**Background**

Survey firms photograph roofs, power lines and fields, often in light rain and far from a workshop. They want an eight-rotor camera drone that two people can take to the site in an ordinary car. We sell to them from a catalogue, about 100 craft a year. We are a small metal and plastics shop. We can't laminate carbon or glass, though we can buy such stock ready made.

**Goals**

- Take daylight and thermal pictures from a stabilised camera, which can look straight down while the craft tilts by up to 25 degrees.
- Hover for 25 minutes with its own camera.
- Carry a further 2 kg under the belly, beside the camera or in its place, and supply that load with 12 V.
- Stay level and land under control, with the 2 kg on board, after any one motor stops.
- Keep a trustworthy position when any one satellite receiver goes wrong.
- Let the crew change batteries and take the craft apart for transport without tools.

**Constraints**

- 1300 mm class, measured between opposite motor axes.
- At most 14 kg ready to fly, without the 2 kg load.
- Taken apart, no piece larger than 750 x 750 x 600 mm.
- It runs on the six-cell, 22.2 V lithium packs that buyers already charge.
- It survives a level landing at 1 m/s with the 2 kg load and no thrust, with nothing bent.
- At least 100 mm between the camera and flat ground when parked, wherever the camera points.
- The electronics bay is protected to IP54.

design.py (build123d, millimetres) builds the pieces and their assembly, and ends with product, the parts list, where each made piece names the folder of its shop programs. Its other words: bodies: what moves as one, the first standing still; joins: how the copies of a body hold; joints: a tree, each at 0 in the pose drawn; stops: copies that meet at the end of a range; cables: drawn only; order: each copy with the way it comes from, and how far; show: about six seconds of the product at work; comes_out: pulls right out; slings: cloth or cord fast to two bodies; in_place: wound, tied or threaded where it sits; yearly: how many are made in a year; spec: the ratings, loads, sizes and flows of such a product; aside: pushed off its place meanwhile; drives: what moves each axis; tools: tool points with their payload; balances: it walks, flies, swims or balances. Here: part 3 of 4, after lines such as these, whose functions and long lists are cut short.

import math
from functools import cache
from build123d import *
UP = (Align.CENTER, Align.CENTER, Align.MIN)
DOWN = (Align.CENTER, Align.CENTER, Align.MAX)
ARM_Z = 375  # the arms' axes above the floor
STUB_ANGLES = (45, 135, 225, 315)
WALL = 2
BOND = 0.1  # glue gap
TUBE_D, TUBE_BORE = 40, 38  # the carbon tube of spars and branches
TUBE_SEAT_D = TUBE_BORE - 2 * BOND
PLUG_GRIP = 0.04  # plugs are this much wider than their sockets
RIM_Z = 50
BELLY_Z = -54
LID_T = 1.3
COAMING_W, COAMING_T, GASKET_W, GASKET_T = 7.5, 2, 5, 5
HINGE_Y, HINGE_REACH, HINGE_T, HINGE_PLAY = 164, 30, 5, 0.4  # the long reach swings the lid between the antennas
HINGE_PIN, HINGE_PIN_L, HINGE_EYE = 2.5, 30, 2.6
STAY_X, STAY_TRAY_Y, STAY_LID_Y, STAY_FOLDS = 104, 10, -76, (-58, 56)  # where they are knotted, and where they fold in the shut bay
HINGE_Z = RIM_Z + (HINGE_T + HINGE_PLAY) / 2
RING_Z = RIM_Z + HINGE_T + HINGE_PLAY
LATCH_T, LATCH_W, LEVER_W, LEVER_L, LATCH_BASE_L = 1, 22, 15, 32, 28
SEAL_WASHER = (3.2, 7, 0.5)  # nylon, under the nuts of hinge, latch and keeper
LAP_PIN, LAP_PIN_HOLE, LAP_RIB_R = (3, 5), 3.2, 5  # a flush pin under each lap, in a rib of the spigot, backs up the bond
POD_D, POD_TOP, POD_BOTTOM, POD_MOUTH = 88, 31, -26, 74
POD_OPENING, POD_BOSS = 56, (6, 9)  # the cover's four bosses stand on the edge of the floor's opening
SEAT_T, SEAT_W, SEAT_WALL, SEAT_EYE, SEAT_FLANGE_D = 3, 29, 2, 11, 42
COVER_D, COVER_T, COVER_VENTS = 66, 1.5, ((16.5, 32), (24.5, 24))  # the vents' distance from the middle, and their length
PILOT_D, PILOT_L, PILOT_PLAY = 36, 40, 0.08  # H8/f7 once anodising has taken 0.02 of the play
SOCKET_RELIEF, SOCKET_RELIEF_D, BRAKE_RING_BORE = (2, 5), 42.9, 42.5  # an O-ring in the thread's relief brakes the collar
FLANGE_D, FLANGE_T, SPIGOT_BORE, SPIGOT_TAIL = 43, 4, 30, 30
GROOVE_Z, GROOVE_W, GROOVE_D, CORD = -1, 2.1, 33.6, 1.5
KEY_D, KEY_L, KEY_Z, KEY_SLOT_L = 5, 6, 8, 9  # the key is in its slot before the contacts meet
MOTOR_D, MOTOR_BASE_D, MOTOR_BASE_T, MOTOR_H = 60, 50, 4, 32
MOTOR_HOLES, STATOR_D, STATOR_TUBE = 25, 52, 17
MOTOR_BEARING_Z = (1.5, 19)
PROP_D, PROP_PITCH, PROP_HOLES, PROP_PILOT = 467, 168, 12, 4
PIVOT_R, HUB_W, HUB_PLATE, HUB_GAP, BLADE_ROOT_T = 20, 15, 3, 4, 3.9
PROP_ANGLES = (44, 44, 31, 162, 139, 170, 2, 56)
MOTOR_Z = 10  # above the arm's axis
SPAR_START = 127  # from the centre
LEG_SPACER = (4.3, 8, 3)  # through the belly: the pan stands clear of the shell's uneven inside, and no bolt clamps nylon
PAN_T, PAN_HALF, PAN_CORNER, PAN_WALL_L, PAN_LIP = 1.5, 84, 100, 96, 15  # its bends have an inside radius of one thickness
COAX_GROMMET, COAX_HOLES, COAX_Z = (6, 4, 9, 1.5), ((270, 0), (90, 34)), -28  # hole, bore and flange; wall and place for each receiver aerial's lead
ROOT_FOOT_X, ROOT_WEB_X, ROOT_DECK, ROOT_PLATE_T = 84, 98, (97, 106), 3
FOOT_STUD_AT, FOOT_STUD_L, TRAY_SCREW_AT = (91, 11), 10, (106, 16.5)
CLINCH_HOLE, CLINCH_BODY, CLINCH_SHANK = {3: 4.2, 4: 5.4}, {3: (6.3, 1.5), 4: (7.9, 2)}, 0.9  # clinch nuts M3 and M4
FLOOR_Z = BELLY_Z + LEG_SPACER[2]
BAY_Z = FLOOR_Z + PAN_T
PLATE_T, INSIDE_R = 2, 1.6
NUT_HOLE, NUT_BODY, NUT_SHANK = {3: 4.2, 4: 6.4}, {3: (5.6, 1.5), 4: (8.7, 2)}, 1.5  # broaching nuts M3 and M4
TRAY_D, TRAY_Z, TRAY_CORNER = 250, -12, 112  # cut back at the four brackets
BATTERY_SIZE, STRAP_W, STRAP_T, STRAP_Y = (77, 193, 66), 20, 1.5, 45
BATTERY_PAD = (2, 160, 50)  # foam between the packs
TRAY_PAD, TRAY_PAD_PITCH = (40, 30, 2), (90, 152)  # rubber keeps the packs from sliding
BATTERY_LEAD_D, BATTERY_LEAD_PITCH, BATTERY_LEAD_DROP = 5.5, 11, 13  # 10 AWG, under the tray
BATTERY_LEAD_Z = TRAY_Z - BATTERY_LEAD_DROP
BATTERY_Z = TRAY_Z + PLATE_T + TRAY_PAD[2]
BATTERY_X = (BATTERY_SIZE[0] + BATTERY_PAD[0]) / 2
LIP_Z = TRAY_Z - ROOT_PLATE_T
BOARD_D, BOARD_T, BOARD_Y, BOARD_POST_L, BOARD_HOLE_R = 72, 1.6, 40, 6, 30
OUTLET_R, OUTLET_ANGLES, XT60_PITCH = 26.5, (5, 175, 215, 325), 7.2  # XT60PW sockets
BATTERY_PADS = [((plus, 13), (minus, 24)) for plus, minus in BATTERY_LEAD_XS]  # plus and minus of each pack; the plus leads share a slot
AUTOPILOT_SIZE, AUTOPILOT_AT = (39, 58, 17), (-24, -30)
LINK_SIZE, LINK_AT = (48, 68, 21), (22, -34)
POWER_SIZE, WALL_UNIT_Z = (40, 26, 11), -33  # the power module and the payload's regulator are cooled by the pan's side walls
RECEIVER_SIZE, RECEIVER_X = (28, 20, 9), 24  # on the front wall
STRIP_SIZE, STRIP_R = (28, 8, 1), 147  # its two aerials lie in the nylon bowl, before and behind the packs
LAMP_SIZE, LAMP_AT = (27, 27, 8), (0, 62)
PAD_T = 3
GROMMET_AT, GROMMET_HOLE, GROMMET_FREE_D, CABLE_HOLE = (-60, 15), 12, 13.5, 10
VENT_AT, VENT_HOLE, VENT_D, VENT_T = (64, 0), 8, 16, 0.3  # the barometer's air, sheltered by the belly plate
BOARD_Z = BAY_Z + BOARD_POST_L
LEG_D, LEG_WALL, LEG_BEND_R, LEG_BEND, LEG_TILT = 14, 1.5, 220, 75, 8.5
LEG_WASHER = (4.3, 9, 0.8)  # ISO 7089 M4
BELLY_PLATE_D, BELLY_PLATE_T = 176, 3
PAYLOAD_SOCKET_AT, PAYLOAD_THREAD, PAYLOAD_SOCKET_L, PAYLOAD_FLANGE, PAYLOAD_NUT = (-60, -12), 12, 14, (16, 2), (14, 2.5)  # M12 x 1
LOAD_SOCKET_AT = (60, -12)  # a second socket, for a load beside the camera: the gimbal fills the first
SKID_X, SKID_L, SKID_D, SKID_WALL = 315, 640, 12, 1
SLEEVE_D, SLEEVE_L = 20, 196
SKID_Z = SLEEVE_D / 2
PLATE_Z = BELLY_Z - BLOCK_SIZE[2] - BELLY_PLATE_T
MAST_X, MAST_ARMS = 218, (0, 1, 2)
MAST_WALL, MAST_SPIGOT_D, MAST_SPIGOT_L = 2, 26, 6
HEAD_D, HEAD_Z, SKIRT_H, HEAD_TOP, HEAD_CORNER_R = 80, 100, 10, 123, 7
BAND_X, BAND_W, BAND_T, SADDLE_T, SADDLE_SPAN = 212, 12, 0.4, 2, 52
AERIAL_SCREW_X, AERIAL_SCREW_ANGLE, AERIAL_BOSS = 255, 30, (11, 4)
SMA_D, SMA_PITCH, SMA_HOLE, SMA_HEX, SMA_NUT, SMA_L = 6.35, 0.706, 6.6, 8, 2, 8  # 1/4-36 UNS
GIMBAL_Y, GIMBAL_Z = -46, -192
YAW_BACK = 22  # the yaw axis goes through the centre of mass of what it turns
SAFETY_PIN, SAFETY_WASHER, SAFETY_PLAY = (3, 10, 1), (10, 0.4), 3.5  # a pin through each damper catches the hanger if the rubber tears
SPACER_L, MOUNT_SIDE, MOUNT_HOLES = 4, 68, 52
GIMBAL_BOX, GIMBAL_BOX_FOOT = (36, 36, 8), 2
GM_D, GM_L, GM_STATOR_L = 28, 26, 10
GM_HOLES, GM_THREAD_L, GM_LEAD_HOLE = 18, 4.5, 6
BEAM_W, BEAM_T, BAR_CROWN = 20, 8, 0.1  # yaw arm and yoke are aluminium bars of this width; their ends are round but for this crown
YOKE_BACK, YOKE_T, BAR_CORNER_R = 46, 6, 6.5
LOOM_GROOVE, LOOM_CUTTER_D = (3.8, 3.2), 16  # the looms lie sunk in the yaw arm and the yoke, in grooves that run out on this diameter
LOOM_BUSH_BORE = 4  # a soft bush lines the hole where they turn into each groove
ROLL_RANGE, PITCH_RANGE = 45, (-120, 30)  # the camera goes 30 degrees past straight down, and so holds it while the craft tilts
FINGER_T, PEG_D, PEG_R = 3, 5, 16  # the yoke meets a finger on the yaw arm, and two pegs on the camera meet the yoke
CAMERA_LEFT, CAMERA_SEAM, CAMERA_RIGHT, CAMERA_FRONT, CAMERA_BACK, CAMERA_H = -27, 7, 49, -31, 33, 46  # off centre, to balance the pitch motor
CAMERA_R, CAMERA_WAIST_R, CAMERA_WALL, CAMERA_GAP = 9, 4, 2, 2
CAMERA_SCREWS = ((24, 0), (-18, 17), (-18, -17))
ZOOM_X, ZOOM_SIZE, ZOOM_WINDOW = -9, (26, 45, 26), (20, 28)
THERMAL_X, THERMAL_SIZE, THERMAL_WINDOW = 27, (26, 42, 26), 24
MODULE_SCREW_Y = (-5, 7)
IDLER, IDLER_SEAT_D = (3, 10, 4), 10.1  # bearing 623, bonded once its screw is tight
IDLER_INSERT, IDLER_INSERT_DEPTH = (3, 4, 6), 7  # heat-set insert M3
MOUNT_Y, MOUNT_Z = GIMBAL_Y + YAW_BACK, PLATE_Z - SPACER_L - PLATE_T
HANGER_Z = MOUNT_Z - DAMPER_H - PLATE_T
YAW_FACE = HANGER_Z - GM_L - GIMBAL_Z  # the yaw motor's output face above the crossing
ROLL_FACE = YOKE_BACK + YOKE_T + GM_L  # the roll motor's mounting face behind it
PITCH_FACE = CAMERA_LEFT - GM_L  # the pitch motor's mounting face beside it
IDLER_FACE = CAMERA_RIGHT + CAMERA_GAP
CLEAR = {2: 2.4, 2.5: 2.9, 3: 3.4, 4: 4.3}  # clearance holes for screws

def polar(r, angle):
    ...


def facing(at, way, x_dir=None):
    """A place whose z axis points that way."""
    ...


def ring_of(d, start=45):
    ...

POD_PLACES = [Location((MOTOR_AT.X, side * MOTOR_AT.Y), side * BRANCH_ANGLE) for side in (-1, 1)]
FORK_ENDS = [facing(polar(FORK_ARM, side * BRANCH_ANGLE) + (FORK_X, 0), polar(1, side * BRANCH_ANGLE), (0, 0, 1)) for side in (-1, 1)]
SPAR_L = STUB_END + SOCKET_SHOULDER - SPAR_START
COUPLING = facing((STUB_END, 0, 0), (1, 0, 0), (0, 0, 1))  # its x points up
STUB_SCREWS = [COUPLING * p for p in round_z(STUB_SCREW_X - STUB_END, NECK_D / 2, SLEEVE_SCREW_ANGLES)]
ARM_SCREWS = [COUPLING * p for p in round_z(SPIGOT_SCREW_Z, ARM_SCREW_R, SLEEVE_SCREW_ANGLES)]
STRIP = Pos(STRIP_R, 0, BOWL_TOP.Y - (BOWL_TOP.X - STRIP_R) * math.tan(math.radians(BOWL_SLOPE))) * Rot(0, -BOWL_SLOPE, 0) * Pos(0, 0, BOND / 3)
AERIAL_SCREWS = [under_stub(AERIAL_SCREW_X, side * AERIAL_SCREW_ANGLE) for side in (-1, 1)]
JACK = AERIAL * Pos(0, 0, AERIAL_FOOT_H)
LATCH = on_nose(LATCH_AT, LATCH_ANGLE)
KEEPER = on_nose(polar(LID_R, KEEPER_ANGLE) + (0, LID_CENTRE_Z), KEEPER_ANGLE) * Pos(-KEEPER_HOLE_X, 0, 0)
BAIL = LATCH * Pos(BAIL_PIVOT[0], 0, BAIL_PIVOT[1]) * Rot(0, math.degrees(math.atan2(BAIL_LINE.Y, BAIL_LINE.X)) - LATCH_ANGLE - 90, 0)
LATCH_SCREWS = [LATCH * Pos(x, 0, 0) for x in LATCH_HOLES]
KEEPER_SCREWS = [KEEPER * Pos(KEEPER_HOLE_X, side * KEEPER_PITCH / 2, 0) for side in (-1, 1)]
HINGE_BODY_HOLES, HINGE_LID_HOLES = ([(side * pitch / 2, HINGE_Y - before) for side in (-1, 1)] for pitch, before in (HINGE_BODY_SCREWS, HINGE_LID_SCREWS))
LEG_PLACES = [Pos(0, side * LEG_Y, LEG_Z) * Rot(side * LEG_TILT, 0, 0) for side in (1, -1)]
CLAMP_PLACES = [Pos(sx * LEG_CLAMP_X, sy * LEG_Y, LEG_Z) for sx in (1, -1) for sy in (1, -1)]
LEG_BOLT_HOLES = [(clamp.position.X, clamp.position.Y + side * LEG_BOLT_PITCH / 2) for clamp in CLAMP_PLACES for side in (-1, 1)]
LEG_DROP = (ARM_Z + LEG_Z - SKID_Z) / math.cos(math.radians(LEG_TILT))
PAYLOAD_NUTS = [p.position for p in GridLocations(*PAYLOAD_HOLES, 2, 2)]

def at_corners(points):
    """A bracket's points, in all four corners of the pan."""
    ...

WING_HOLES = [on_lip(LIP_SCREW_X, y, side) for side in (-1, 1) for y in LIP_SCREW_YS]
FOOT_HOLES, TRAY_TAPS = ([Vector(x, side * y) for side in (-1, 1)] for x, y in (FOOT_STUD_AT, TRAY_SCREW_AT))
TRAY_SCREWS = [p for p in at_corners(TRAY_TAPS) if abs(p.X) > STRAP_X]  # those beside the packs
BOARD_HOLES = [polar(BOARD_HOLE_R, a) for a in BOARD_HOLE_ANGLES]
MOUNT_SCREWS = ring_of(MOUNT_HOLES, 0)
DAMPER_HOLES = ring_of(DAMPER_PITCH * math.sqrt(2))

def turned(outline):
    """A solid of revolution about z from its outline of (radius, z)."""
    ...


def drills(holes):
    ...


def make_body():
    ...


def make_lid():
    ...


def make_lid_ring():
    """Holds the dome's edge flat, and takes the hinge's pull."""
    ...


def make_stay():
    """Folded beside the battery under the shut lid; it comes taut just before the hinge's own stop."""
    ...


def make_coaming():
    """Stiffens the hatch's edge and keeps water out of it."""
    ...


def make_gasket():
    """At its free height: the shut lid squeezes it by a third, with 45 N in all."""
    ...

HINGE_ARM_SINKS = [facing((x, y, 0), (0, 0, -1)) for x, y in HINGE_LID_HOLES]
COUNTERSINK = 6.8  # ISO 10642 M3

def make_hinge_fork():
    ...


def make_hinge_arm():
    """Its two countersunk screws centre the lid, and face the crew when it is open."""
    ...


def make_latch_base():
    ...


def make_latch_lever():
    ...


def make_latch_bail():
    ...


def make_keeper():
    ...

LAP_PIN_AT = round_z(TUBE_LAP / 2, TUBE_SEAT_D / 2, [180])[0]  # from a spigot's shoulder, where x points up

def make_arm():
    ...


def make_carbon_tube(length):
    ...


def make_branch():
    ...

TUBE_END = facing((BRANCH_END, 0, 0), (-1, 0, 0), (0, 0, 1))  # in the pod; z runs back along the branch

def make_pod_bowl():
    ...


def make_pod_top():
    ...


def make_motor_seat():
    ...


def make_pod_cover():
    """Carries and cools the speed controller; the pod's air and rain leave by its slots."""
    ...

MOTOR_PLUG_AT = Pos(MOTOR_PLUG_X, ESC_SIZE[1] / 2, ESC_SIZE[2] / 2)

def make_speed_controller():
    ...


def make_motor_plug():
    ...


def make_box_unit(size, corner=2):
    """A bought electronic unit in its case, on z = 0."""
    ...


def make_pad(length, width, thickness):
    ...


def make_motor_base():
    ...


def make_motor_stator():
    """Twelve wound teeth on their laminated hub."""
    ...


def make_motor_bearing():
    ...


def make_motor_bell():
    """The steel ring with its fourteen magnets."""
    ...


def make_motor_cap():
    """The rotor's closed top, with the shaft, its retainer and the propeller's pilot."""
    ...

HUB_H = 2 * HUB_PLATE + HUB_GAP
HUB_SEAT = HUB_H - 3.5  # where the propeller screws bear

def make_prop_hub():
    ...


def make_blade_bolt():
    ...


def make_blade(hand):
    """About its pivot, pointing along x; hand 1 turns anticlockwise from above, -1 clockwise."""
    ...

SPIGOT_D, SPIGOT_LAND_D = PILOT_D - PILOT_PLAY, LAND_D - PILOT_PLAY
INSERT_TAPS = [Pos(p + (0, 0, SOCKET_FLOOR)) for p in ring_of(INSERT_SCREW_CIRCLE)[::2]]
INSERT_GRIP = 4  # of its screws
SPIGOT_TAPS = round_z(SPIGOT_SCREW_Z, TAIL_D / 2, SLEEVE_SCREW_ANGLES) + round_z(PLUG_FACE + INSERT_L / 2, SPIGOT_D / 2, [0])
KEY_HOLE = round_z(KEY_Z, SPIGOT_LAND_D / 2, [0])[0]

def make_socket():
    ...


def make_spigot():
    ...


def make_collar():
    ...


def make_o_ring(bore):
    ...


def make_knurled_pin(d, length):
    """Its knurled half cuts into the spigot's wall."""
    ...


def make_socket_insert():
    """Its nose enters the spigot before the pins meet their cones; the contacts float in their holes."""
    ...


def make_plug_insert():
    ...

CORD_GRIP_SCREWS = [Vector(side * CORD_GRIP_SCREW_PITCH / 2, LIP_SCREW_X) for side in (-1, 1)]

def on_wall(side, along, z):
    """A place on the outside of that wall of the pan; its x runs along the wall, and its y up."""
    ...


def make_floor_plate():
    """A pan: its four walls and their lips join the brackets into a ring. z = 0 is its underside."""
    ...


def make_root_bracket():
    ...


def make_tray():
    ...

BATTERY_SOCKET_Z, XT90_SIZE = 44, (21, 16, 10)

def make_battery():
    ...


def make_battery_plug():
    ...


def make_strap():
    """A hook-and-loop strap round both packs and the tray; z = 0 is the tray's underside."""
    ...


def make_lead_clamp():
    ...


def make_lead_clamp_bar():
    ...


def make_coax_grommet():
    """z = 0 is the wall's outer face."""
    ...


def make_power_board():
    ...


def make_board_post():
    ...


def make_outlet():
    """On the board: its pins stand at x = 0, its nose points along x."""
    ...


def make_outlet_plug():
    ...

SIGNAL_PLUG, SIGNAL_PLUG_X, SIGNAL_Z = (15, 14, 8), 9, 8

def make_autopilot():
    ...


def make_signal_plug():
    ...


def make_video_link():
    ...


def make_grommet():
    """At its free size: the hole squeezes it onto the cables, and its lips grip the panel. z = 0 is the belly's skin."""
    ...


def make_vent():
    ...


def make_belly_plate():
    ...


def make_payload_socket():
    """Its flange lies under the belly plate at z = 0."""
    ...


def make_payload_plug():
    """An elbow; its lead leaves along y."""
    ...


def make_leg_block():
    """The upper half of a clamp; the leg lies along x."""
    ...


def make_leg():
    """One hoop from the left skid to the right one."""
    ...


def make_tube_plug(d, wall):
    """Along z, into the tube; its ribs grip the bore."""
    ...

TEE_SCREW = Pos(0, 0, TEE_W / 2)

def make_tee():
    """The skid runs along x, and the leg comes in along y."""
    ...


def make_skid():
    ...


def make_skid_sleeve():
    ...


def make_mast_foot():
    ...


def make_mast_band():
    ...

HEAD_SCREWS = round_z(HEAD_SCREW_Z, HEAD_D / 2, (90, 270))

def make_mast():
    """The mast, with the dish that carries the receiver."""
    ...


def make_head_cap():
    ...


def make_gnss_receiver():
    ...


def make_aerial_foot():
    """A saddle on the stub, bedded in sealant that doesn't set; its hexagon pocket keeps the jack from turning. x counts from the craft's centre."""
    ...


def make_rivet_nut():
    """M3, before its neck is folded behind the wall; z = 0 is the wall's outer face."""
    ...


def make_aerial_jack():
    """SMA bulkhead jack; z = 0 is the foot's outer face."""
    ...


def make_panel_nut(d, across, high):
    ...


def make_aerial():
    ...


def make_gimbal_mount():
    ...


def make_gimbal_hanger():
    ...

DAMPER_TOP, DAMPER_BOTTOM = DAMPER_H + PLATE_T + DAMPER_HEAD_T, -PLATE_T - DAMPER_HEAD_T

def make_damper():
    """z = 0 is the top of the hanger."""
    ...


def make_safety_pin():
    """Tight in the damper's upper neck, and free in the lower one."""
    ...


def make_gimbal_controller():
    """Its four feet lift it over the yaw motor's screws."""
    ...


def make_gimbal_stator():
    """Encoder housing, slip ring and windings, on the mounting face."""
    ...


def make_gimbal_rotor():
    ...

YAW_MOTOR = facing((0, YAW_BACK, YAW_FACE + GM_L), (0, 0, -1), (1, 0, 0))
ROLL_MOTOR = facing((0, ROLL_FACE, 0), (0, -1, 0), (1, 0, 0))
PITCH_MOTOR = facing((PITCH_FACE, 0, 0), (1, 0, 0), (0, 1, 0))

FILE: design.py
BACK = Rot(180, 0, 0)
OUTPUT = Pos(0, 0, GM_L)


def motor_screws(face, grip):
    return [face * Pos(p.X, p.Y, grip) for p in ring_of(GM_HOLES)]


def motor_holes(face, thick, lead):
    """Place, diameter and depth of the holes in a flange of that thickness on a motor's face, which looks along z."""
    return [(p, CLEAR[2.5], thick) for p in motor_screws(face, thick)] + [(face * Pos(0, 0, thick), GM_LEAD_HOLE, thick)] * lead


BEAM_R = 22  # inside the arm's bend
FINGER_Z = BEAM_W / 2 / math.cos(math.radians(ROLL_RANGE)) + BEAM_W / 2 * math.tan(math.radians(ROLL_RANGE))
GROOVE_OFFSET = LOOM_CUTTER_D / 2 - LOOM_GROOVE[1]  # from a bar's face out to the centre of its groove's run-out
YAW_ARM_ENDS = [Vector(YAW_BACK - GM_D / 2, YAW_FACE - BEAM_T / 2), Vector(ROLL_FACE + BEAM_T / 2, -GM_D / 2)]
YAW_ARM_HOLES = motor_holes(YAW_MOTOR * OUTPUT, BEAM_T, False) + motor_holes(ROLL_MOTOR * BACK, BEAM_T, True)


def bar(outline, groove, ends, holes, plane):
    """A gimbal arm from its outline on that plane: the looms' groove follows that path, and the ends at those points are round."""
    with BuildPart() as arm:
        with BuildSketch(plane):
            add(outline)
        extrude(amount=BEAM_W / 2, both=True)
        with BuildSketch(plane):
            SlotArc(groove, LOOM_CUTTER_D)
        extrude(amount=LOOM_GROOVE[0] / 2, both=True, mode=Mode.SUBTRACT)
        for end in ends:
            middle = plane.from_local_coords(end)
            edges = [e for e in arm.edges() if abs((e.center() - middle).length - BEAM_W / 2) < 1e-3]
            fillet(edges, (BEAM_W - BAR_CROWN) / 2)
        add(drills(holes), mode=Mode.SUBTRACT)
    return arm.part


def yaw_arm_outline():
    """From the side; its finger reaches over the yoke's back."""
    front, under, back, foot, tip = YAW_ARM_ENDS[0].X, YAW_FACE - BEAM_T, ROLL_FACE + BEAM_T, YAW_ARM_ENDS[1].Y, YOKE_BACK + 1
    root = [(ROLL_FACE, FINGER_Z + FINGER_T), (ROLL_FACE, FINGER_Z)]
    with BuildSketch() as side:
        Polygon((front, YAW_FACE), (front, under), (ROLL_FACE, under), root[0], (tip, FINGER_Z + FINGER_T), (tip, FINGER_Z), root[1], (ROLL_FACE, foot), (back, foot), (back, YAW_FACE), align=None)
        for corner, r in (((ROLL_FACE, under), BEAM_R), ((back, YAW_FACE), BEAM_R + BEAM_T), *((corner, BAR_CORNER_R) for corner in root)):
            fillet(side.vertices().sort_by_distance((*corner, 0))[0], r)
    return side.sketch


def yaw_arm_groove():
    """Round the outside of the arm, from the yaw axis to the roll axis."""
    top, back = YAW_FACE + GROOVE_OFFSET, ROLL_FACE + BEAM_T + GROOVE_OFFSET
    with BuildLine() as path:
        FilletPolyline((YAW_BACK, top), (back, top), (back, 0), radius=BEAM_R + BEAM_T + GROOVE_OFFSET)
    return path.wire()


def make_yaw_arm():
    return bar(yaw_arm_outline(), yaw_arm_groove(), YAW_ARM_ENDS, YAW_ARM_HOLES, Plane.YZ)


IDLER_HOLE = facing((IDLER_FACE + YOKE_T, 0, 0), (1, 0, 0))
YOKE_ENDS = [Vector(PITCH_FACE - YOKE_T / 2, -GM_D / 2), Vector(IDLER_FACE + YOKE_T / 2, -BEAM_W / 2)]
YOKE_SLANT = [Vector(CAMERA_LEFT + 4, YOKE_BACK), Vector(PITCH_FACE, 20)]  # the inner face from the back to the left cheek
YOKE_HOLES = motor_holes(ROLL_MOTOR * OUTPUT, YOKE_T, True) + motor_holes(PITCH_MOTOR * BACK, YOKE_T, False) + [(IDLER_HOLE, IDLER_SEAT_D, YOKE_T)]


def yoke_way(depth):
    """The looms' way from the roll axis to the pitch motor, that deep under the yoke's inner face."""
    corner, end = YOKE_SLANT
    slant = (end - corner).normalized()
    into = Vector(slant.Y, -slant.X)
    return [Vector(0, YOKE_BACK + depth), corner + (into + (0, 1)) * depth / (1 + into.Y), end - slant * 8 + into * depth]


def yoke_outline():
    """From above."""
    left, right = YOKE_ENDS
    with BuildSketch() as plan:
        with BuildLine():
            FilletPolyline((PITCH_FACE, left.Y), *YOKE_SLANT[::-1], (CAMERA_RIGHT - 6, YOKE_BACK), (IDLER_FACE, YOKE_BACK - 8), (IDLER_FACE, right.Y), radius=BAR_CORNER_R)
            offset(amount=YOKE_T, side=Side.LEFT)
        make_face()
    return plan.sketch


def yoke_groove():
    with BuildLine() as path:
        Polyline(*yoke_way(-GROOVE_OFFSET))
    return path.wire()


def make_yoke():
    return bar(yoke_outline(), yoke_groove(), YOKE_ENDS, YOKE_HOLES, Plane.XY)


def camera_lobe(side_x, wall):
    """One half of the camera's case, from the seam to that side, that far under its skin."""
    way = math.copysign(1, side_x)
    with BuildPart() as lobe:
        with BuildSketch(Plane.XZ.offset(-CAMERA_FRONT - wall)) as section:
            with Locations(((side_x + CAMERA_SEAM) / 2, 0)):
                Rectangle(abs(side_x - CAMERA_SEAM) - 2 * wall, CAMERA_H - 2 * wall)
            fillet([v for v in section.vertices() if way * (v.X - CAMERA_SEAM) < 2 * wall + 1], CAMERA_WAIST_R - wall)
        extrude(amount=CAMERA_FRONT - CAMERA_BACK + 2 * wall)
        far = [e for e in lobe.edges() if abs(e.center().X - side_x + way * wall) < 1e-3 and e.center().Y > CAMERA_FRONT + wall + 1]
        fillet(far, CAMERA_R - wall)
        chamfer(lobe.faces().sort_by(Axis.Y)[0].edges(), 1.2 - wall / 3)
    return lobe.part


MODULE_FLOOR = -ZOOM_SIZE[2] / 2
MODULE_FRONT = CAMERA_FRONT + CAMERA_WALL + 1
MODULE_SCREW_Z = MODULE_FLOOR - 5
SHELL_SCREWS = [facing((CAMERA_SEAM + 3, y, z), (1, 0, 0)) for y, z in CAMERA_SCREWS]
IDLER_BOSS = facing((CAMERA_RIGHT, 0, 0), (1, 0, 0))
PEG_TOUCH = math.degrees(math.asin((BEAM_W + PEG_D) / 2 / PEG_R))  # at this angle from the yoke's cheek a peg meets it
PEGS = [polar(PEG_R, end + math.copysign(PEG_TOUCH, end)) for end in PITCH_RANGE]


def module_screws(x):
    return [facing((x, y, MODULE_SCREW_Z), (0, 0, -1)) for y in MODULE_SCREW_Y]

def camera_shell(side_x, module_x, boss_l):
    skin, room = camera_lobe(side_x, 0), camera_lobe(side_x, CAMERA_WALL)
    way = math.copysign(1, side_x)
    with BuildPart() as shell:
        add(skin)
        add(room, mode=Mode.SUBTRACT)
        with BuildSketch(Plane.YZ.offset(CAMERA_SEAM)):  # the module goes in from the seam
            with Locations((MODULE_FRONT - 0.5, 0)):
                RectangleRounded(ZOOM_SIZE[1] + 2.5, ZOOM_SIZE[2] + 4, 1, align=(Align.MIN, Align.CENTER))
        extrude(amount=way * (CAMERA_WALL + 1), mode=Mode.SUBTRACT)
        with Locations(*[facing((CAMERA_SEAM, y, z), (way, 0, 0)) for y, z in CAMERA_SCREWS]):
            Cylinder(3.7, boss_l, align=UP)
        with Locations(*[(module_x, y, MODULE_FLOOR) for y in MODULE_SCREW_Y]):
            Cylinder(4, CAMERA_H / 2 + MODULE_FLOOR - 1, align=DOWN)
        add(skin, mode=Mode.INTERSECT)
        add(drills([(p * Pos(0, 0, 5), 4.4, 5) for p in module_screws(module_x)] + [(p, CLEAR[2], 6) for p in module_screws(module_x)]), mode=Mode.SUBTRACT)
    return shell.part


def window_plane(x):
    return Plane(facing((x, CAMERA_FRONT, 0), (0, -1, 0), (1, 0, 0)))


def make_camera_left():
    plain = camera_shell(CAMERA_LEFT, ZOOM_X, 9)
    with BuildPart() as shell:
        add(plain)
        for less, depth in ((-0.2, 1), (4, CAMERA_WALL + 0.4)):
            with BuildSketch(window_plane(ZOOM_X)):
                RectangleRounded(ZOOM_WINDOW[0] - less, ZOOM_WINDOW[1] - less, 4 - less / 2)
            extrude(amount=-depth, mode=Mode.SUBTRACT)
        add(drills(motor_holes(PITCH_MOTOR * OUTPUT, CAMERA_WALL, True)), mode=Mode.SUBTRACT)
        add(drills([(p, 1.7, 11) for p in SHELL_SCREWS]), mode=Mode.SUBTRACT)
    return shell.part


def make_camera_right():
    plain = camera_shell(CAMERA_RIGHT, THERMAL_X, CAMERA_RIGHT - CAMERA_SEAM)
    with BuildPart() as shell:
        add(plain)
        with Locations(IDLER_BOSS * Pos(0, 0, -1)):
            Cylinder(IDLER_INSERT[1] / 2 + 3, IDLER_INSERT_DEPTH + 0.5, align=DOWN)
        with Locations(*[facing((CAMERA_RIGHT - 1, p.X, p.Y), (1, 0, 0)) for p in PEGS]):
            Cylinder(PEG_D / 2, 1 + CAMERA_GAP + YOKE_T / 2, align=UP)
        with Locations(Location(window_plane(THERMAL_X))):
            Cylinder(THERMAL_WINDOW / 2 + 3.5, 1.2, align=UP)  # the lens's bezel
            with Locations((0, 0, 1.2)):
                CounterBoreHole(THERMAL_WINDOW / 2 - 2, THERMAL_WINDOW / 2 + BOND, 1.6, CAMERA_WALL + 1.6)
        add(drills([(IDLER_BOSS, IDLER_INSERT[1], IDLER_INSERT_DEPTH)]), mode=Mode.SUBTRACT)
        add(drills([(p, 2.4, 4) for p in SHELL_SCREWS] + [(p * Pos(0, 0, CAMERA_RIGHT), 4.8, CAMERA_RIGHT) for p in SHELL_SCREWS]), mode=Mode.SUBTRACT)
    return shell.part


def make_camera_module(size, lens_d, lens_l):
    """A camera block on the pitch axis, looking along -y."""
    wide, long, high = size
    with BuildPart() as module:
        with Locations((0, MODULE_FRONT + (long + lens_l) / 2, 0)):
            Box(wide, long - lens_l, high)
        with Locations(facing((0, MODULE_FRONT, 0), (0, 1, 0))):
            Cylinder(lens_d / 2, lens_l, align=UP)
            Cylinder(lens_d / 2 - 3, 1, align=UP, mode=Mode.SUBTRACT)
        with Locations(*[(0, y, MODULE_FLOOR) for y in MODULE_SCREW_Y]):
            Cylinder(2 / 2, 4, align=UP, mode=Mode.SUBTRACT)
    return module.part


def make_zoom_window():
    with BuildPart() as glass:
        with BuildSketch():
            RectangleRounded(*ZOOM_WINDOW, 4)
        extrude(amount=-1)
    return glass.part


def make_thermal_window():
    with BuildPart() as lens:
        with Locations((0, 0, -0.4)):
            Cylinder(THERMAL_WINDOW / 2, 1.2, align=UP)
    return lens.part


# ---- Standard parts
def hexagon_socket(across, top, depth):
    with BuildPart() as key:
        with BuildSketch(Plane.XY.offset(top)):
            RegularPolygon(across / 2, 6, major_radius=False)
        extrude(amount=-depth)
    return key.part


@cache
def make_button_screw(d, length):
    """ISO 7380"""
    head, high, key = {2.5: (4.7, 1.4, 1.5), 3: (5.7, 1.65, 2), 4: (7.6, 2.2, 2.5)}[d]
    socket = hexagon_socket(key, high, 0.65 * high)
    with BuildPart() as screw:
        with BuildSketch(Plane.XZ):
            with BuildLine():
                Polyline((0.21 * head, high), (0, high), (0, -length), (0.38 * d, -length), (d / 2, 0.12 * d - length), (d / 2, 0), (head / 2, 0), (head / 2, 0.15 * high))
                RadiusArc((head / 2, 0.15 * high), (0.21 * head, high), -0.6 * head)
            make_face()
        revolve()
        add(socket, mode=Mode.SUBTRACT)
    return screw.part


@cache
def make_cap_screw(d, length):
    """ISO 4762"""
    head, key = {2: (3.8, 1.5), 2.5: (4.5, 2), 3: (5.5, 2.5)}[d]
    blank, socket = turned([(0, -length), (0.38 * d, -length), (d / 2, 0.12 * d - length), (d / 2, 0), (head / 2, 0), (head / 2, 0.9 * d), (head / 2 - 0.08 * d, d), (0, d)]), hexagon_socket(key, d, 0.55 * d)
    with BuildPart() as screw:
        add(blank)
        add(socket, mode=Mode.SUBTRACT)
    return screw.part


SUNK_HEAD = 6.72


@cache
def make_countersunk_screw(length):
    """ISO 10642 M3"""
    blank, socket = turned([(0, -length), (1.15, -length), (1.5, 0.36 - length), (1.5, 1.5 - SUNK_HEAD / 2), (SUNK_HEAD / 2, 0), (0, 0)]), hexagon_socket(2, 0, 1.1)
    with BuildPart() as screw:
        add(blank)
        add(socket, mode=Mode.SUBTRACT)
    return screw.part


@cache
def make_set_screw(length):
    """ISO 4026 M3"""
    blank, socket = turned([(0, -length), (1.15, -length), (1.5, 0.36 - length), (1.5, 0), (0, 0)]), hexagon_socket(1.5, 0, 1.5)
    with BuildPart() as screw:
        add(blank)
        add(socket, mode=Mode.SUBTRACT)
    return screw.part


@cache
def make_tapping_screw(d, length):
    """Pan head"""
    head, high = {2.2: (4.2, 1.83), 2.9: (5.5, 2.41)}[d]
    blank = turned([(0, -length), (0.1 * d, -length), (d / 2, 0.8 * d - length), (d / 2, 0), (head / 2, 0), (head / 2, 0.58 * high), (head / 3, high), (0, high)])
    with BuildPart() as screw:
        add(blank)
        with Locations(Pos(0, 0, high), Location((0, 0, high), 90)):
            Box(d, 0.5, 1, align=DOWN, mode=Mode.SUBTRACT)
    return screw.part


@cache
def make_lock_nut(d):
    """ISO 10511, with its nylon ring"""
    across, steel, high = {3: (5.5, 2.4, 4), 4: (7, 3.2, 5)}[d]
    with BuildPart() as nut:
        with BuildSketch():
            RegularPolygon(across / 2, 6, major_radius=False)
        extrude(amount=steel)
        with Locations((0, 0, steel)):
            Cone(0.47 * across, 0.4 * across, high - steel, align=UP)
        Hole(d / 2)
    return nut.part


def make_clinch_nut(d):
    """For sheet metal; z = 0 is the sheet's face."""
    (body, high), shank = CLINCH_BODY[d], CLINCH_HOLE[d] / 2
    return turned([(d / 2, -CLINCH_SHANK), (shank, -CLINCH_SHANK), (shank, 0), (body / 2, 0), (body / 2, high), (d / 2, high)])


def make_stud(d, length):
    """Self-clinching; its head lies flush in the sheet at z = 0."""
    return turned([(0, 0), (d / 2, 0), (d / 2, length - 0.12 * d), (0.38 * d, length), (0, length)])


@cache
def make_broaching_nut(d):
    """For laminate; z = 0 is the plate's face, and the knurled shank cuts into its hole."""
    (body, high), knurl = NUT_BODY[d], NUT_HOLE[d] / 2 + 0.03
    return turned([(d / 2, -NUT_SHANK), (knurl, -NUT_SHANK), (knurl, 0), (body / 2, 0), (body / 2, high), (d / 2, high)])


def make_spring_pin(d, length):
    """ISO 8752, as it sits in its hole"""
    with BuildPart() as pin:
        Cylinder(d / 2, length)
        chamfer(pin.edges().filter_by(GeomType.CIRCLE), d / 10)
        Hole(0.3 * d)
        Box(0.3, d, length, align=(Align.CENTER, Align.MIN, Align.CENTER), mode=Mode.SUBTRACT)
    return pin.part


def make_insert():
    """Brass, heat-set"""
    bore, outside, length = IDLER_INSERT
    return turned([(bore / 2, 0), (outside / 2, 0), (outside / 2, -length), (bore / 2, -length)])


def make_ring(bore, outside, high):
    """A washer, a spacer or a bearing's ring"""
    with BuildPart() as ring:
        Cylinder(outside / 2, high, align=UP)
        Hole(bore / 2)
    return ring.part


# ---- Where the copies stand
DECK = Pos(0, 0, ARM_Z)
ARMS = [DECK * Rot(0, 0, a) for a in STUB_ANGLES]  # two white ones behind, two red ones in front
COUPLINGS = [arm * COUPLING for arm in ARMS]
PODS = [arm * pod for arm in ARMS for pod in POD_PLACES]
MOTORS = [pod * Location((0, 0, MOTOR_Z), 45) for pod in PODS]
CONTROLLERS = [pod * Pos(0, 0, POD_BOTTOM) for pod in PODS]
BRANCHES = [arm * end for arm in ARMS for end in FORK_ENDS]
LAP_PINS = [(branch * LAP_PIN_AT, pod * TUBE_END * LAP_PIN_AT) for branch, pod in zip(BRANCHES, PODS)]
ROTORS = [Location(tuple(motor.position), a) for motor, a in zip(MOTORS, PROP_ANGLES)]
HUBS = [rotor * Pos(0, 0, MOTOR_H) for rotor in ROTORS]
BLADES = [[hub * Rot(0, 0, a) * Pos(PIVOT_R, 0, HUB_H / 2) for a in (0, 180)] for hub in HUBS]
MASTS = [ARMS[k] * Pos(MAST_X, 0, 0) for k in MAST_ARMS]
LEGS = [DECK * leg for leg in LEG_PLACES]
CLAMPS = [DECK * clamp for clamp in CLAMP_PLACES]
SKIDS = [facing((side * SKID_X, 0, SKID_Z), (0, 1, 0)) for side in (1, -1)]
HINGE = DECK * Pos(0, HINGE_Y, HINGE_Z)
BOARD = DECK * Pos(0, BOARD_Y, BOARD_Z)
OUTLETS = [BOARD * Rot(0, 0, a) * Pos(OUTLET_R, 0, BOARD_T) for a in OUTLET_ANGLES]
AUTOPILOT, LINK = (DECK * Pos(*at, BAY_Z + PAD_T) for at in (AUTOPILOT_AT, LINK_AT))
POWER, REGULATOR = (DECK * facing((side * (PAN_HALF - PAN_T), 0, WALL_UNIT_Z), (-side, 0, 0), (0, 1, 0)) for side in (1, -1))
RECEIVER = DECK * facing((RECEIVER_X, PAN_T - PAN_HALF, WALL_UNIT_Z), (0, 1, 0), (1, 0, 0))
STRIPS = [DECK * Rot(0, 0, a) * STRIP for a in (270, 90)]
COAX_WAYS = [DECK * on_wall(*at, COAX_Z) for at in COAX_HOLES]
PAYLOAD_SOCKETS = [DECK * Pos(*spot, PLATE_Z) for spot in (PAYLOAD_SOCKET_AT, LOAD_SOCKET_AT)]
PAYLOAD_ELBOW = PAYLOAD_SOCKETS[0] * Pos(0, 0, -PAYLOAD_FLANGE[1])
BATTERIES = [DECK * Pos(side * BATTERY_X, 0, BATTERY_Z) for side in (-1, 1)]
MOUNT, HANGER = (DECK * Pos(0, MOUNT_Y, z) for z in (MOUNT_Z, HANGER_Z))
DAMPERS = [HANGER * Pos(p.X, p.Y, PLATE_T) for p in DAMPER_HOLES]
GIMBAL_CONTROLLER = HANGER * Pos(0, 0, PLATE_T + GIMBAL_BOX_FOOT)
GIMBAL = DECK * Pos(0, GIMBAL_Y, GIMBAL_Z)
GIMBAL_MOTORS = [GIMBAL * m for m in (YAW_MOTOR, ROLL_MOTOR, PITCH_MOTOR)]
LOOM_BUSHES = [GIMBAL_MOTORS[1] * face * Pos(0, 0, thick - YOKE_T) for face, thick in ((BACK, BEAM_T), (OUTPUT, YOKE_T))]  # flush with the grooves' floors
IDLER_BEARING = GIMBAL * IDLER_BOSS * Pos(0, 0, CAMERA_GAP)
# Where the sealing washers bear on the hollow side of the shell and the lid
HINGE_SEALS = [DECK * Pos(x, y, RIM_Z - WALL) * BACK for x, y in HINGE_BODY_HOLES]
LATCH_SEALS = [DECK * p * Pos(0, 0, -WALL - 0.03) * BACK for p in LATCH_SCREWS]
KEEPER_SEALS = [DECK * p * Pos(0, 0, -LID_T - 0.23) * BACK for p in KEEPER_SCREWS]


def way(place, x=0, y=0, z=1):
    """A direction of that place, in the product's frame."""
    return (place * Pos(x, y, z)).position - place.position


def tee_place(leg, side):
    foot, up = (leg * Pos(side * SKID_X, 0, -LEG_DROP)).position, way(leg * Rot(0, side * LEG_BEND, 0), -side, 0, 0)
    along = Vector(0, math.copysign(1, up.Y), 0)
    return facing(foot, along.cross(up), along)


TEES = [tee_place(leg, side) for side in (1, -1) for leg in LEGS]
SUNK = (COUNTERSINK - SUNK_HEAD) / 2  # a countersunk head lies this far under the face

if __name__ == "__main__":
    button, cap, grub, tapping = make_button_screw, make_cap_screw, make_set_screw, make_tapping_screw
    at = lambda piece, places: [place * piece for place in places]
    assembly = Compound(children=[
        DECK * make_body(),  # Body-1
        DECK * Pos(0, 0, FLOOR_Z) * make_floor_plate(),  # Floor plate-1
        *at(make_clinch_nut(3), [DECK * Pos(p.X, p.Y, LIP_Z - PAN_T) * BACK for p in at_corners(WING_HOLES)]),  # Lip nut
        *at(make_stud(4, FOOT_STUD_L), [DECK * Pos(p.X, p.Y, FLOOR_Z) for p in at_corners(FOOT_HOLES)]),  # Foot stud
        *at(make_root_bracket(), ARMS),  # Root bracket
        *at(make_lock_nut(4), [DECK * Pos(p.X, p.Y, BAY_Z + ROOT_PLATE_T) for p in at_corners(FOOT_HOLES)]),  # Foot nut
        *at(make_countersunk_screw(8), [DECK * Pos(p.X, p.Y, TRAY_Z - SUNK) for p in at_corners(WING_HOLES)]),  # Wing screw
        *at(make_carbon_tube(SPAR_L), [arm * facing((SPAR_START, 0, 0), (1, 0, 0)) for arm in ARMS]),  # Stub spar
        DECK * Pos(0, 0, TRAY_Z) * make_tray(),  # Tray-1
        *at(button(3, 8), [DECK * Pos(p.X, p.Y, TRAY_Z + PLATE_T) for p in TRAY_SCREWS]),  # Tray screw
        *at(make_pad(*TRAY_PAD), [DECK * Pos(0, 0, TRAY_Z + PLATE_T) * p for p in GridLocations(*TRAY_PAD_PITCH, 2, 2)]),  # Tray pad
        DECK * make_lead_clamp(),  # Lead clamp-1
        DECK * make_lead_clamp_bar(),  # Lead clamp bar-1
        *at(tapping(2.9, 19), [DECK * Pos(p.X, p.Y, LIP_Z) for p in CORD_GRIP_SCREWS]),  # Lead clamp screw
        *at(make_coax_grommet(), COAX_WAYS),  # Coax grommet
        DECK * make_lid(),  # Lid-1
        DECK * Pos(0, 0, RING_Z) * make_lid_ring(),  # Lid ring-1
        DECK * Pos(0, 0, RIM_Z) * make_coaming(),  # Coaming-1
        DECK * Pos(0, 0, RIM_Z + COAMING_T) * make_gasket(),  # Lid gasket-1
        DECK * Pos(0, 0, RIM_Z) * make_hinge_fork(),  # Hinge fork-1
        DECK * Pos(0, 0, RIM_Z + HINGE_PLAY) * make_hinge_arm(),  # Hinge arm-1
        HINGE * Rot(0, 90, 0) * make_spring_pin(HINGE_PIN, HINGE_PIN_L),  # Hinge pin-1
        *at(make_countersunk_screw(12), [DECK * Pos(x, y, RIM_Z + HINGE_T - SUNK) for x, y in HINGE_BODY_HOLES]),  # Hinge screw
        *at(make_stay(), [DECK * Pos(side * STAY_X, 0, 0) for side in (-1, 1)]),  # Lid stay
        *at(make_countersunk_screw(8), [DECK * Pos(0, 0, RIM_Z + HINGE_PLAY + SUNK) * p for p in HINGE_ARM_SINKS]),  # Lid screw
        DECK * LATCH * make_latch_base(),  # Latch base-1
        DECK * LATCH * make_latch_lever(),  # Latch lever-1
        DECK * BAIL * make_latch_bail(),  # Latch bail-1
        DECK * KEEPER * make_keeper(),  # Keeper-1
        *at(button(3, 8), [DECK * p * Pos(0, 0, LATCH_T) for p in KEEPER_SCREWS]),  # Keeper screw
        *at(make_ring(*SEAL_WASHER), HINGE_SEALS + LATCH_SEALS + KEEPER_SEALS),  # Sealing washer
        *at(make_lock_nut(3), [p * Pos(0, 0, SEAL_WASHER[2]) for p in HINGE_SEALS + LATCH_SEALS + KEEPER_SEALS]),  # Lock nut
        *at(make_arm(), ARMS[:2]),  # White arm
        *at(make_arm(), ARMS[2:]),  # Red arm
        *at(make_branch(), BRANCHES[:4]),  # White branch
        *at(make_branch(), BRANCHES[4:]),  # Red branch
        *at(make_knurled_pin(*LAP_PIN), [p * Pos(0, 0, (TUBE_D - TUBE_SEAT_D) / 2 - LAP_PIN[1]) for pair in LAP_PINS for p in pair]),  # Branch pin
        *at(make_pod_bowl(), PODS[:4]),  # White pod bowl
        *at(make_pod_bowl(), PODS[4:]),  # Red pod bowl
        *at(make_pod_top(), PODS[:4]),  # White pod top
        *at(make_pod_top(), PODS[4:]),  # Red pod top
        *at(make_socket(), COUPLINGS),  # Socket
        *at(make_spigot(), COUPLINGS),  # Spigot
        *at(make_collar(), COUPLINGS),  # Collar
        *at(make_o_ring(PILOT_D - 2 * CORD), [c * Pos(0, 0, GROOVE_Z) for c in COUPLINGS]),  # O-ring
        *at(make_o_ring(BRAKE_RING_BORE), [c * Pos(0, 0, sum(SOCKET_RELIEF) / 2) for c in COUPLINGS]),  # Collar brake ring
        *at(make_knurled_pin(KEY_D, KEY_L), [c * KEY_HOLE * Pos(0, 0, (SPIGOT_BORE - SPIGOT_LAND_D) / 2) for c in COUPLINGS]),  # Key pin
        *at(make_socket_insert(), COUPLINGS),  # Socket insert
        *at(make_plug_insert(), COUPLINGS),  # Plug insert
        *at(cap(2.5, 8), [c * p * Pos(0, 0, INSERT_GRIP) for c in COUPLINGS for p in INSERT_TAPS]),  # Insert screw
        *at(grub(4), [c * SPIGOT_TAPS[-1] * Pos(0, 0, -0.2) for c in COUPLINGS]),  # Spigot set screw
        *at(button(3, 5), [arm * p for arm in ARMS for p in STUB_SCREWS]),  # Stub screw
        *at(button(3, 5), [arm * p for arm in ARMS for p in ARM_SCREWS]),  # Arm screw
        *at(make_motor_seat(), PODS),  # Motor seat
        *at(make_pod_cover(), [pod * Pos(0, 0, POD_BOTTOM - COVER_T) for pod in PODS]),  # Pod cover
        *at(tapping(2.9, 9.5), [pod * Pos(p.X, p.Y, POD_BOTTOM - COVER_T) * BACK for pod in PODS for p in ring_of(POD_OPENING)]),  # Cover screw
        *at(make_speed_controller(), CONTROLLERS),  # Speed controller
        *at(make_motor_plug(), [unit * MOTOR_PLUG_AT for unit in CONTROLLERS]),  # Motor plug
        *at(make_motor_base(), MOTORS),  # Motor base
        *at(make_motor_stator(), MOTORS),  # Motor stator
        *at(make_motor_bearing(), [m * Pos(0, 0, z) for m in MOTORS for z in MOTOR_BEARING_Z]),  # Motor bearing
        *at(make_motor_bell(), ROTORS),  # Motor bell
        *at(make_motor_cap(), ROTORS),  # Motor cap
        *at(cap(3, 6), [m * Pos(p.X, p.Y, -SEAT_T) * BACK for m in MOTORS for p in ring_of(MOTOR_HOLES, 0)]),  # Motor screw
        *at(make_prop_hub(), HUBS),  # Propeller hub
        *at(make_blade(-1), [b for pair in BLADES[0::2] for b in pair]),  # Clockwise blade
        *at(make_blade(1), [b for pair in BLADES[1::2] for b in pair]),  # Anticlockwise blade
        *at(make_blade_bolt(), [b * Pos(0, 0, HUB_H / 2) for pair in BLADES for b in pair]),  # Blade bolt
        *at(cap(3, 10), [hub * Pos(side * PROP_HOLES / 2, 0, HUB_SEAT) for hub in HUBS for side in (-1, 1)]),  # Propeller screw
        DECK * Pos(0, 0, PLATE_Z) * make_belly_plate(),  # Belly plate-1
        *at(make_broaching_nut(3), [DECK * Pos(p.X, p.Y + MOUNT_Y, PLATE_Z + BELLY_PLATE_T) for p in MOUNT_SCREWS]),  # Mount nut
        *at(make_broaching_nut(4), [DECK * Pos(p.X, p.Y, PLATE_Z + BELLY_PLATE_T) for p in PAYLOAD_NUTS]),  # Payload nut
        *at(make_payload_socket(), PAYLOAD_SOCKETS),  # Payload socket
        *at(make_panel_nut(PAYLOAD_THREAD, *PAYLOAD_NUT), [s * Pos(0, 0, BELLY_PLATE_T) for s in PAYLOAD_SOCKETS]),  # Payload socket nut
        PAYLOAD_ELBOW * make_payload_plug(),  # Payload plug-1
        *at(make_leg_block(), CLAMPS + [clamp * BACK for clamp in CLAMPS]),  # Leg block
        *at(make_leg(), LEGS),  # Leg
        *at(make_ring(*LEG_SPACER), [DECK * Pos(x, y, BELLY_Z) for x, y in LEG_BOLT_HOLES]),  # Leg spacer
        *at(make_clinch_nut(4), [DECK * Pos(x, y, BAY_Z) for x, y in LEG_BOLT_HOLES]),  # Leg nut
        *at(make_ring(*LEG_WASHER), [DECK * Pos(x, y, PLATE_Z) * BACK for x, y in LEG_BOLT_HOLES]),  # Leg washer
        *at(button(4, 35), [DECK * Pos(x, y, PLATE_Z - LEG_WASHER[2]) * BACK for x, y in LEG_BOLT_HOLES]),  # Leg bolt
        *at(make_tee(), TEES),  # Skid tee
        *at(grub(3), [tee * TEE_SCREW for tee in TEES]),  # Tee set screw
        *at(make_skid(), SKIDS),  # Skid
        *at(make_skid_sleeve(), [s * Pos(0, 0, (SLEEVE_L - SKID_L) / 2) for s in SKIDS]),  # Red sleeve
        *at(make_skid_sleeve(), [s * Pos(0, 0, (SKID_L - SLEEVE_L) / 2) for s in SKIDS]),  # Black sleeve
        *at(make_tube_plug(SKID_D, SKID_WALL), [s * end * Pos(0, 0, -SKID_L / 2) for end in (Pos(), BACK) for s in SKIDS]),  # Skid plug
        *at(make_mast_foot(), MASTS),  # Mast foot
        *at(make_mast_band(), [m * Pos(BAND_X - MAST_X, 0, 0) for m in MASTS]),  # Mast band
        *at(make_mast(), MASTS),  # Mast
        *at(make_gnss_receiver(), [m * Pos(0, 0, HEAD_Z + MAST_WALL) for m in MASTS]),  # GNSS receiver
        *at(make_head_cap(), MASTS),  # Antenna cap
        *at(tapping(2.2, 6.5), [m * p for m in MASTS for p in HEAD_SCREWS]),  # Cap screw
        *at(make_rivet_nut(), [ARMS[0] * p for p in AERIAL_SCREWS]),  # Aerial rivet nut
        ARMS[0] * make_aerial_foot(),  # Aerial foot-1
        *at(button(3, 12), [ARMS[0] * p * Pos(0, 0, AERIAL_BOSS[1]) for p in AERIAL_SCREWS]),  # Aerial screw
        ARMS[0] * JACK * make_aerial_jack(),  # Aerial jack-1
        ARMS[0] * JACK * make_panel_nut(SMA_D, SMA_HEX, SMA_NUT),  # Jack nut-1
        ARMS[0] * JACK * Pos(0, 0, SMA_NUT) * make_aerial(),  # Aerial-1
        *at(make_board_post(), [BOARD * Pos(p.X, p.Y, -BOARD_POST_L) for p in BOARD_HOLES]),  # Board post
        BOARD * make_power_board(),  # Power board-1
        *at(button(3, 6), [BOARD * Pos(p.X, p.Y, BOARD_T) for p in BOARD_HOLES]),  # Board screw
        *at(make_outlet(), OUTLETS),  # Arm outlet
        *at(make_outlet_plug(), OUTLETS),  # Arm plug
        *at(make_pad(20, 44, PAD_T), [unit * Pos(0, 0, -PAD_T) for unit in (AUTOPILOT, LINK)]),  # Foam pad
        AUTOPILOT * make_autopilot(),  # Flight controller-1
        *at(make_signal_plug(), [AUTOPILOT * Pos(side * SIGNAL_PLUG_X, -AUTOPILOT_SIZE[1] / 2, SIGNAL_Z) for side in (-1, 1)]),  # Signal plug
        LINK * make_video_link(),  # Video link-1
        POWER * make_box_unit(POWER_SIZE),  # Power module-1
        REGULATOR * make_box_unit(POWER_SIZE),  # Payload regulator-1
        RECEIVER * make_box_unit(RECEIVER_SIZE),  # Radio receiver-1
        *at(make_pad(*STRIP_SIZE), STRIPS),  # Receiver aerial
        DECK * Pos(*LAMP_AT, PLATE_Z) * BACK * make_box_unit(LAMP_SIZE, 5),  # Status lamp-1
        DECK * Pos(*GROMMET_AT, BELLY_Z) * make_grommet(),  # Grommet-1
        DECK * Pos(*VENT_AT, BELLY_Z) * make_vent(),  # Vent-1

        *at(make_battery(), BATTERIES),  # Battery
        DECK * Pos(0, 0, BATTERY_Z + (BATTERY_SIZE[2] - BATTERY_PAD[2]) / 2) * make_pad(*BATTERY_PAD),  # Battery pad-1
        *at(make_battery_plug(), [b * Pos(0, BATTERY_SIZE[1] / 2, BATTERY_SOCKET_Z) for b in BATTERIES]),  # Battery plug
        *at(make_strap(), [DECK * Pos(0, side * STRAP_Y, TRAY_Z) for side in (-1, 1)]),  # Battery strap
        MOUNT * make_gimbal_mount(),  # Gimbal mount-1
        *at(make_ring(3.2, 6, SPACER_L), [MOUNT * Pos(p.X, p.Y, PLATE_T) for p in MOUNT_SCREWS]),  # Mount spacer
        *at(button(3, 12), [MOUNT * Pos(p) * BACK for p in MOUNT_SCREWS]),  # Mount screw
        GIMBAL_CONTROLLER * make_gimbal_controller(),  # Gimbal controller-1
        *at(make_damper(), DAMPERS),  # Damper
        *at(make_safety_pin(), DAMPERS),  # Safety pin
        *at(make_ring(SAFETY_PIN[0] - PLUG_GRIP, *SAFETY_WASHER), [d * Pos(0, 0, DAMPER_BOTTOM - SAFETY_PLAY) * BACK for d in DAMPERS]),  # Safety washer
        HANGER * make_gimbal_hanger(),  # Gimbal hanger-1
        *at(make_gimbal_stator(), GIMBAL_MOTORS),  # Gimbal stator
        *at(make_gimbal_rotor(), GIMBAL_MOTORS),  # Gimbal rotor
        GIMBAL * make_yaw_arm(),  # Yaw arm-1
        GIMBAL * make_yoke(),  # Yoke-1
        *at(make_ring(LOOM_BUSH_BORE, GM_LEAD_HOLE + PLUG_GRIP, YOKE_T - LOOM_GROOVE[1]), LOOM_BUSHES),  # Loom bush
        *at(button(2.5, 5), motor_screws(GIMBAL_MOTORS[0] * BACK, PLATE_T) + motor_screws(GIMBAL_MOTORS[2] * OUTPUT, CAMERA_WALL)),  # Short gimbal screw
        *at(button(2.5, 12), motor_screws(GIMBAL_MOTORS[0] * OUTPUT, BEAM_T) + motor_screws(GIMBAL_MOTORS[1] * BACK, BEAM_T)),  # Long gimbal screw
        *at(button(2.5, 10), motor_screws(GIMBAL_MOTORS[1] * OUTPUT, YOKE_T) + motor_screws(GIMBAL_MOTORS[2] * BACK, YOKE_T)),  # Yoke screw
        GIMBAL * make_camera_left(),  # Camera left shell-1
        GIMBAL * make_camera_right(),  # Camera right shell-1
        *at(tapping(2.2, 9.5), [GIMBAL * p for p in SHELL_SCREWS]),  # Shell screw
        GIMBAL * Pos(ZOOM_X, 0, 0) * make_camera_module(ZOOM_SIZE, 20, 10),  # Zoom camera-1
        GIMBAL * Pos(THERMAL_X, 0, 0) * make_camera_module(THERMAL_SIZE, 24, 16),  # Thermal camera-1
        *at(cap(2, 8), [GIMBAL * p for x in (ZOOM_X, THERMAL_X) for p in module_screws(x)]),  # Module screw
        GIMBAL * Location(window_plane(ZOOM_X)) * make_zoom_window(),  # Zoom window-1
        GIMBAL * Location(window_plane(THERMAL_X)) * make_thermal_window(),  # Thermal window-1
        GIMBAL * IDLER_BOSS * make_insert(),  # Idler insert-1
        GIMBAL * IDLER_BOSS * make_ring(3.2, 5, CAMERA_GAP),  # Idler spacer-1
        IDLER_BEARING * make_ring(5.7, *IDLER[1:]),  # Idler outer ring-1
        IDLER_BEARING * make_ring(IDLER[0], 5.2, IDLER[2]),  # Idler inner ring-1
        IDLER_BEARING * Pos(0, 0, IDLER[2]) * cap(3, 10),  # Idler screw-1
    ])


# ---- Wiring
# Rails: two fused 6S packs in parallel give 22.2 V, 60 A in hover and 200 A for seconds, by anti-spark XT90 plugs and 10 AWG pairs to the power board.
#   Both plugs have plus on the same contact. Each of the board's four XT60 outlets (50 A at most) feeds one arm by a 12 AWG pair; behind the coupling
#   a 14 AWG pair goes to each 40 A speed controller, which holds its motor to 25 A, and three 16 AWG phase leads go to the motor's keyed plug.
#   The motors are sensorless, and have no brake.
#   The board's 5 A tap feeds the power module: 5 V 3 A to the flight controller (and from it to the radio receiver, the status lamp
#   and the three GNSS receivers), 12 V 3 A to the video link alone (0.7 A).
#   Its 7 A tap feeds the payload regulator: 12 V 8 A to the gimbal's socket and on to the load's, of which the gimbal and its cameras take 4.8 A at most,
#   and 5 V 3 A to the flight controller's second supply input.
# Signals: one loom for each arm carries two pulse lines, two telemetry lines and ground from the flight controller's two motor plugs; the speed controllers
#   report their currents, from which it counts the charge used. Each GNSS receiver has a port of its own, the lamp is on the CAN bus, and the radio receiver, with its two
#   aerials, on S-Bus. The gimbal controller drives its three motors and reads their encoders and the camera's inertial sensor through the motors'
#   slip rings; the pictures return that way, and by the payload socket, to the video link and its aerial.
# Failsafe: on loss of the radio link the rotors keep running. The flight controller holds its position, takes orders by the data link if that is up,
#   and else flies home by GNSS and lands; it does the same on a low battery, and without GNSS it sinks slowly where it is.
# Stop: it disarms only once it has landed, or on the pilot's guarded stop switch; that ends the pulses, and the speed controllers cut the motors.
#   Pulling the battery plugs isolates everything.
# The small leads end in keyed plugs, and the looms are tied to the pan and laced into the gimbal's grooves; these plugs and ties are not drawn
RED, BLACK = "red silicone", "black silicone"
LOOM_Z, SUPPLY_Z = TRAY_Z - 7.5, TRAY_Z - 4  # signal looms and the units' leads run under the tray at these heights
PHASE_X = MOTOR_BASE_D / 2 - 7  # the phase leads come down through the motor's outboard air slot


def lead(d, finish, corners, body="frame", wide=None):
    """A cable along straight runs, with bends of a little over three diameters' radius; wide gives the radius at corners that have another."""
    runs = [(b - a).normalized() for a, b in zip(corners, corners[1:])]
    stops = [(corners[0], runs[0])]
    for k, (corner, before, after) in enumerate(zip(corners[1:], runs, runs[1:]), 1):
        back = (wide or {}).get(k, 3.1 * d) * math.tan(math.radians(before.get_angle(after)) / 2)
        stops += [(corner - before * back, before), (corner + after * back, after)]
    stops.append((corners[-1], runs[-1]))
    kept = [stop for stop, following in zip(stops, stops[1:]) if (following[0] - stop[0]).length > 1.5] + stops[-1:]
    kept[0] = stops[0]
    return {"d": d, "finish": finish, "through": [[body, [round(v, 2) for v in p], [round(v, 3) for v in u]] for p, u in kept]}


def on(place, *points):
    return [(place * Pos(*p)).position for p in points]


def rising(unit, size, x, y, z=SUPPLY_Z):
    """From a socket in a unit's top up to the height of the leads."""
    start = on(unit, (x, y, size[2]))[0]
    return [start, Vector(start.X, start.Y, ARM_Z + z)]


def from_wall(side, y):
    """From a socket of the unit on that side wall, into the bay."""
    face, z = PAN_HALF - PAN_T - POWER_SIZE[2], WALL_UNIT_Z + POWER_SIZE[1] / 2 - 3
    return on(DECK, (side * face, y, z), (side * (face - 7), y, z))


def battery_leads():
    """Soldered on the bench: their plugs pass the pan's window, and the clamp then closes round them. The right pack's plus lead crosses behind its minus lead."""
    leads, y, z, bend = [], BATTERY_SIZE[1] / 2 + XT90_SIZE[1], BATTERY_LEAD_Z, 3 * BATTERY_LEAD_D
    for pack, pads, reaches in zip(BATTERIES, BATTERY_PADS, ((18, 18), (25, 18))):
        for finish, pole, pad, reach in zip((RED, BLACK), (1, -1), pads, reaches):
            x = pole * BATTERY_LEAD_PITCH / 2
            down = on(pack, (x, y, BATTERY_SOCKET_Z), (x, y + reach, BATTERY_SOCKET_Z)) + on(DECK, (pad[0], y + reach, z))
            leads.append(lead(BATTERY_LEAD_D, finish, down + on(BOARD, (*pad, z - BOARD_Z), (*pad, BOARD_T)), wide={3: bend}))
    return leads
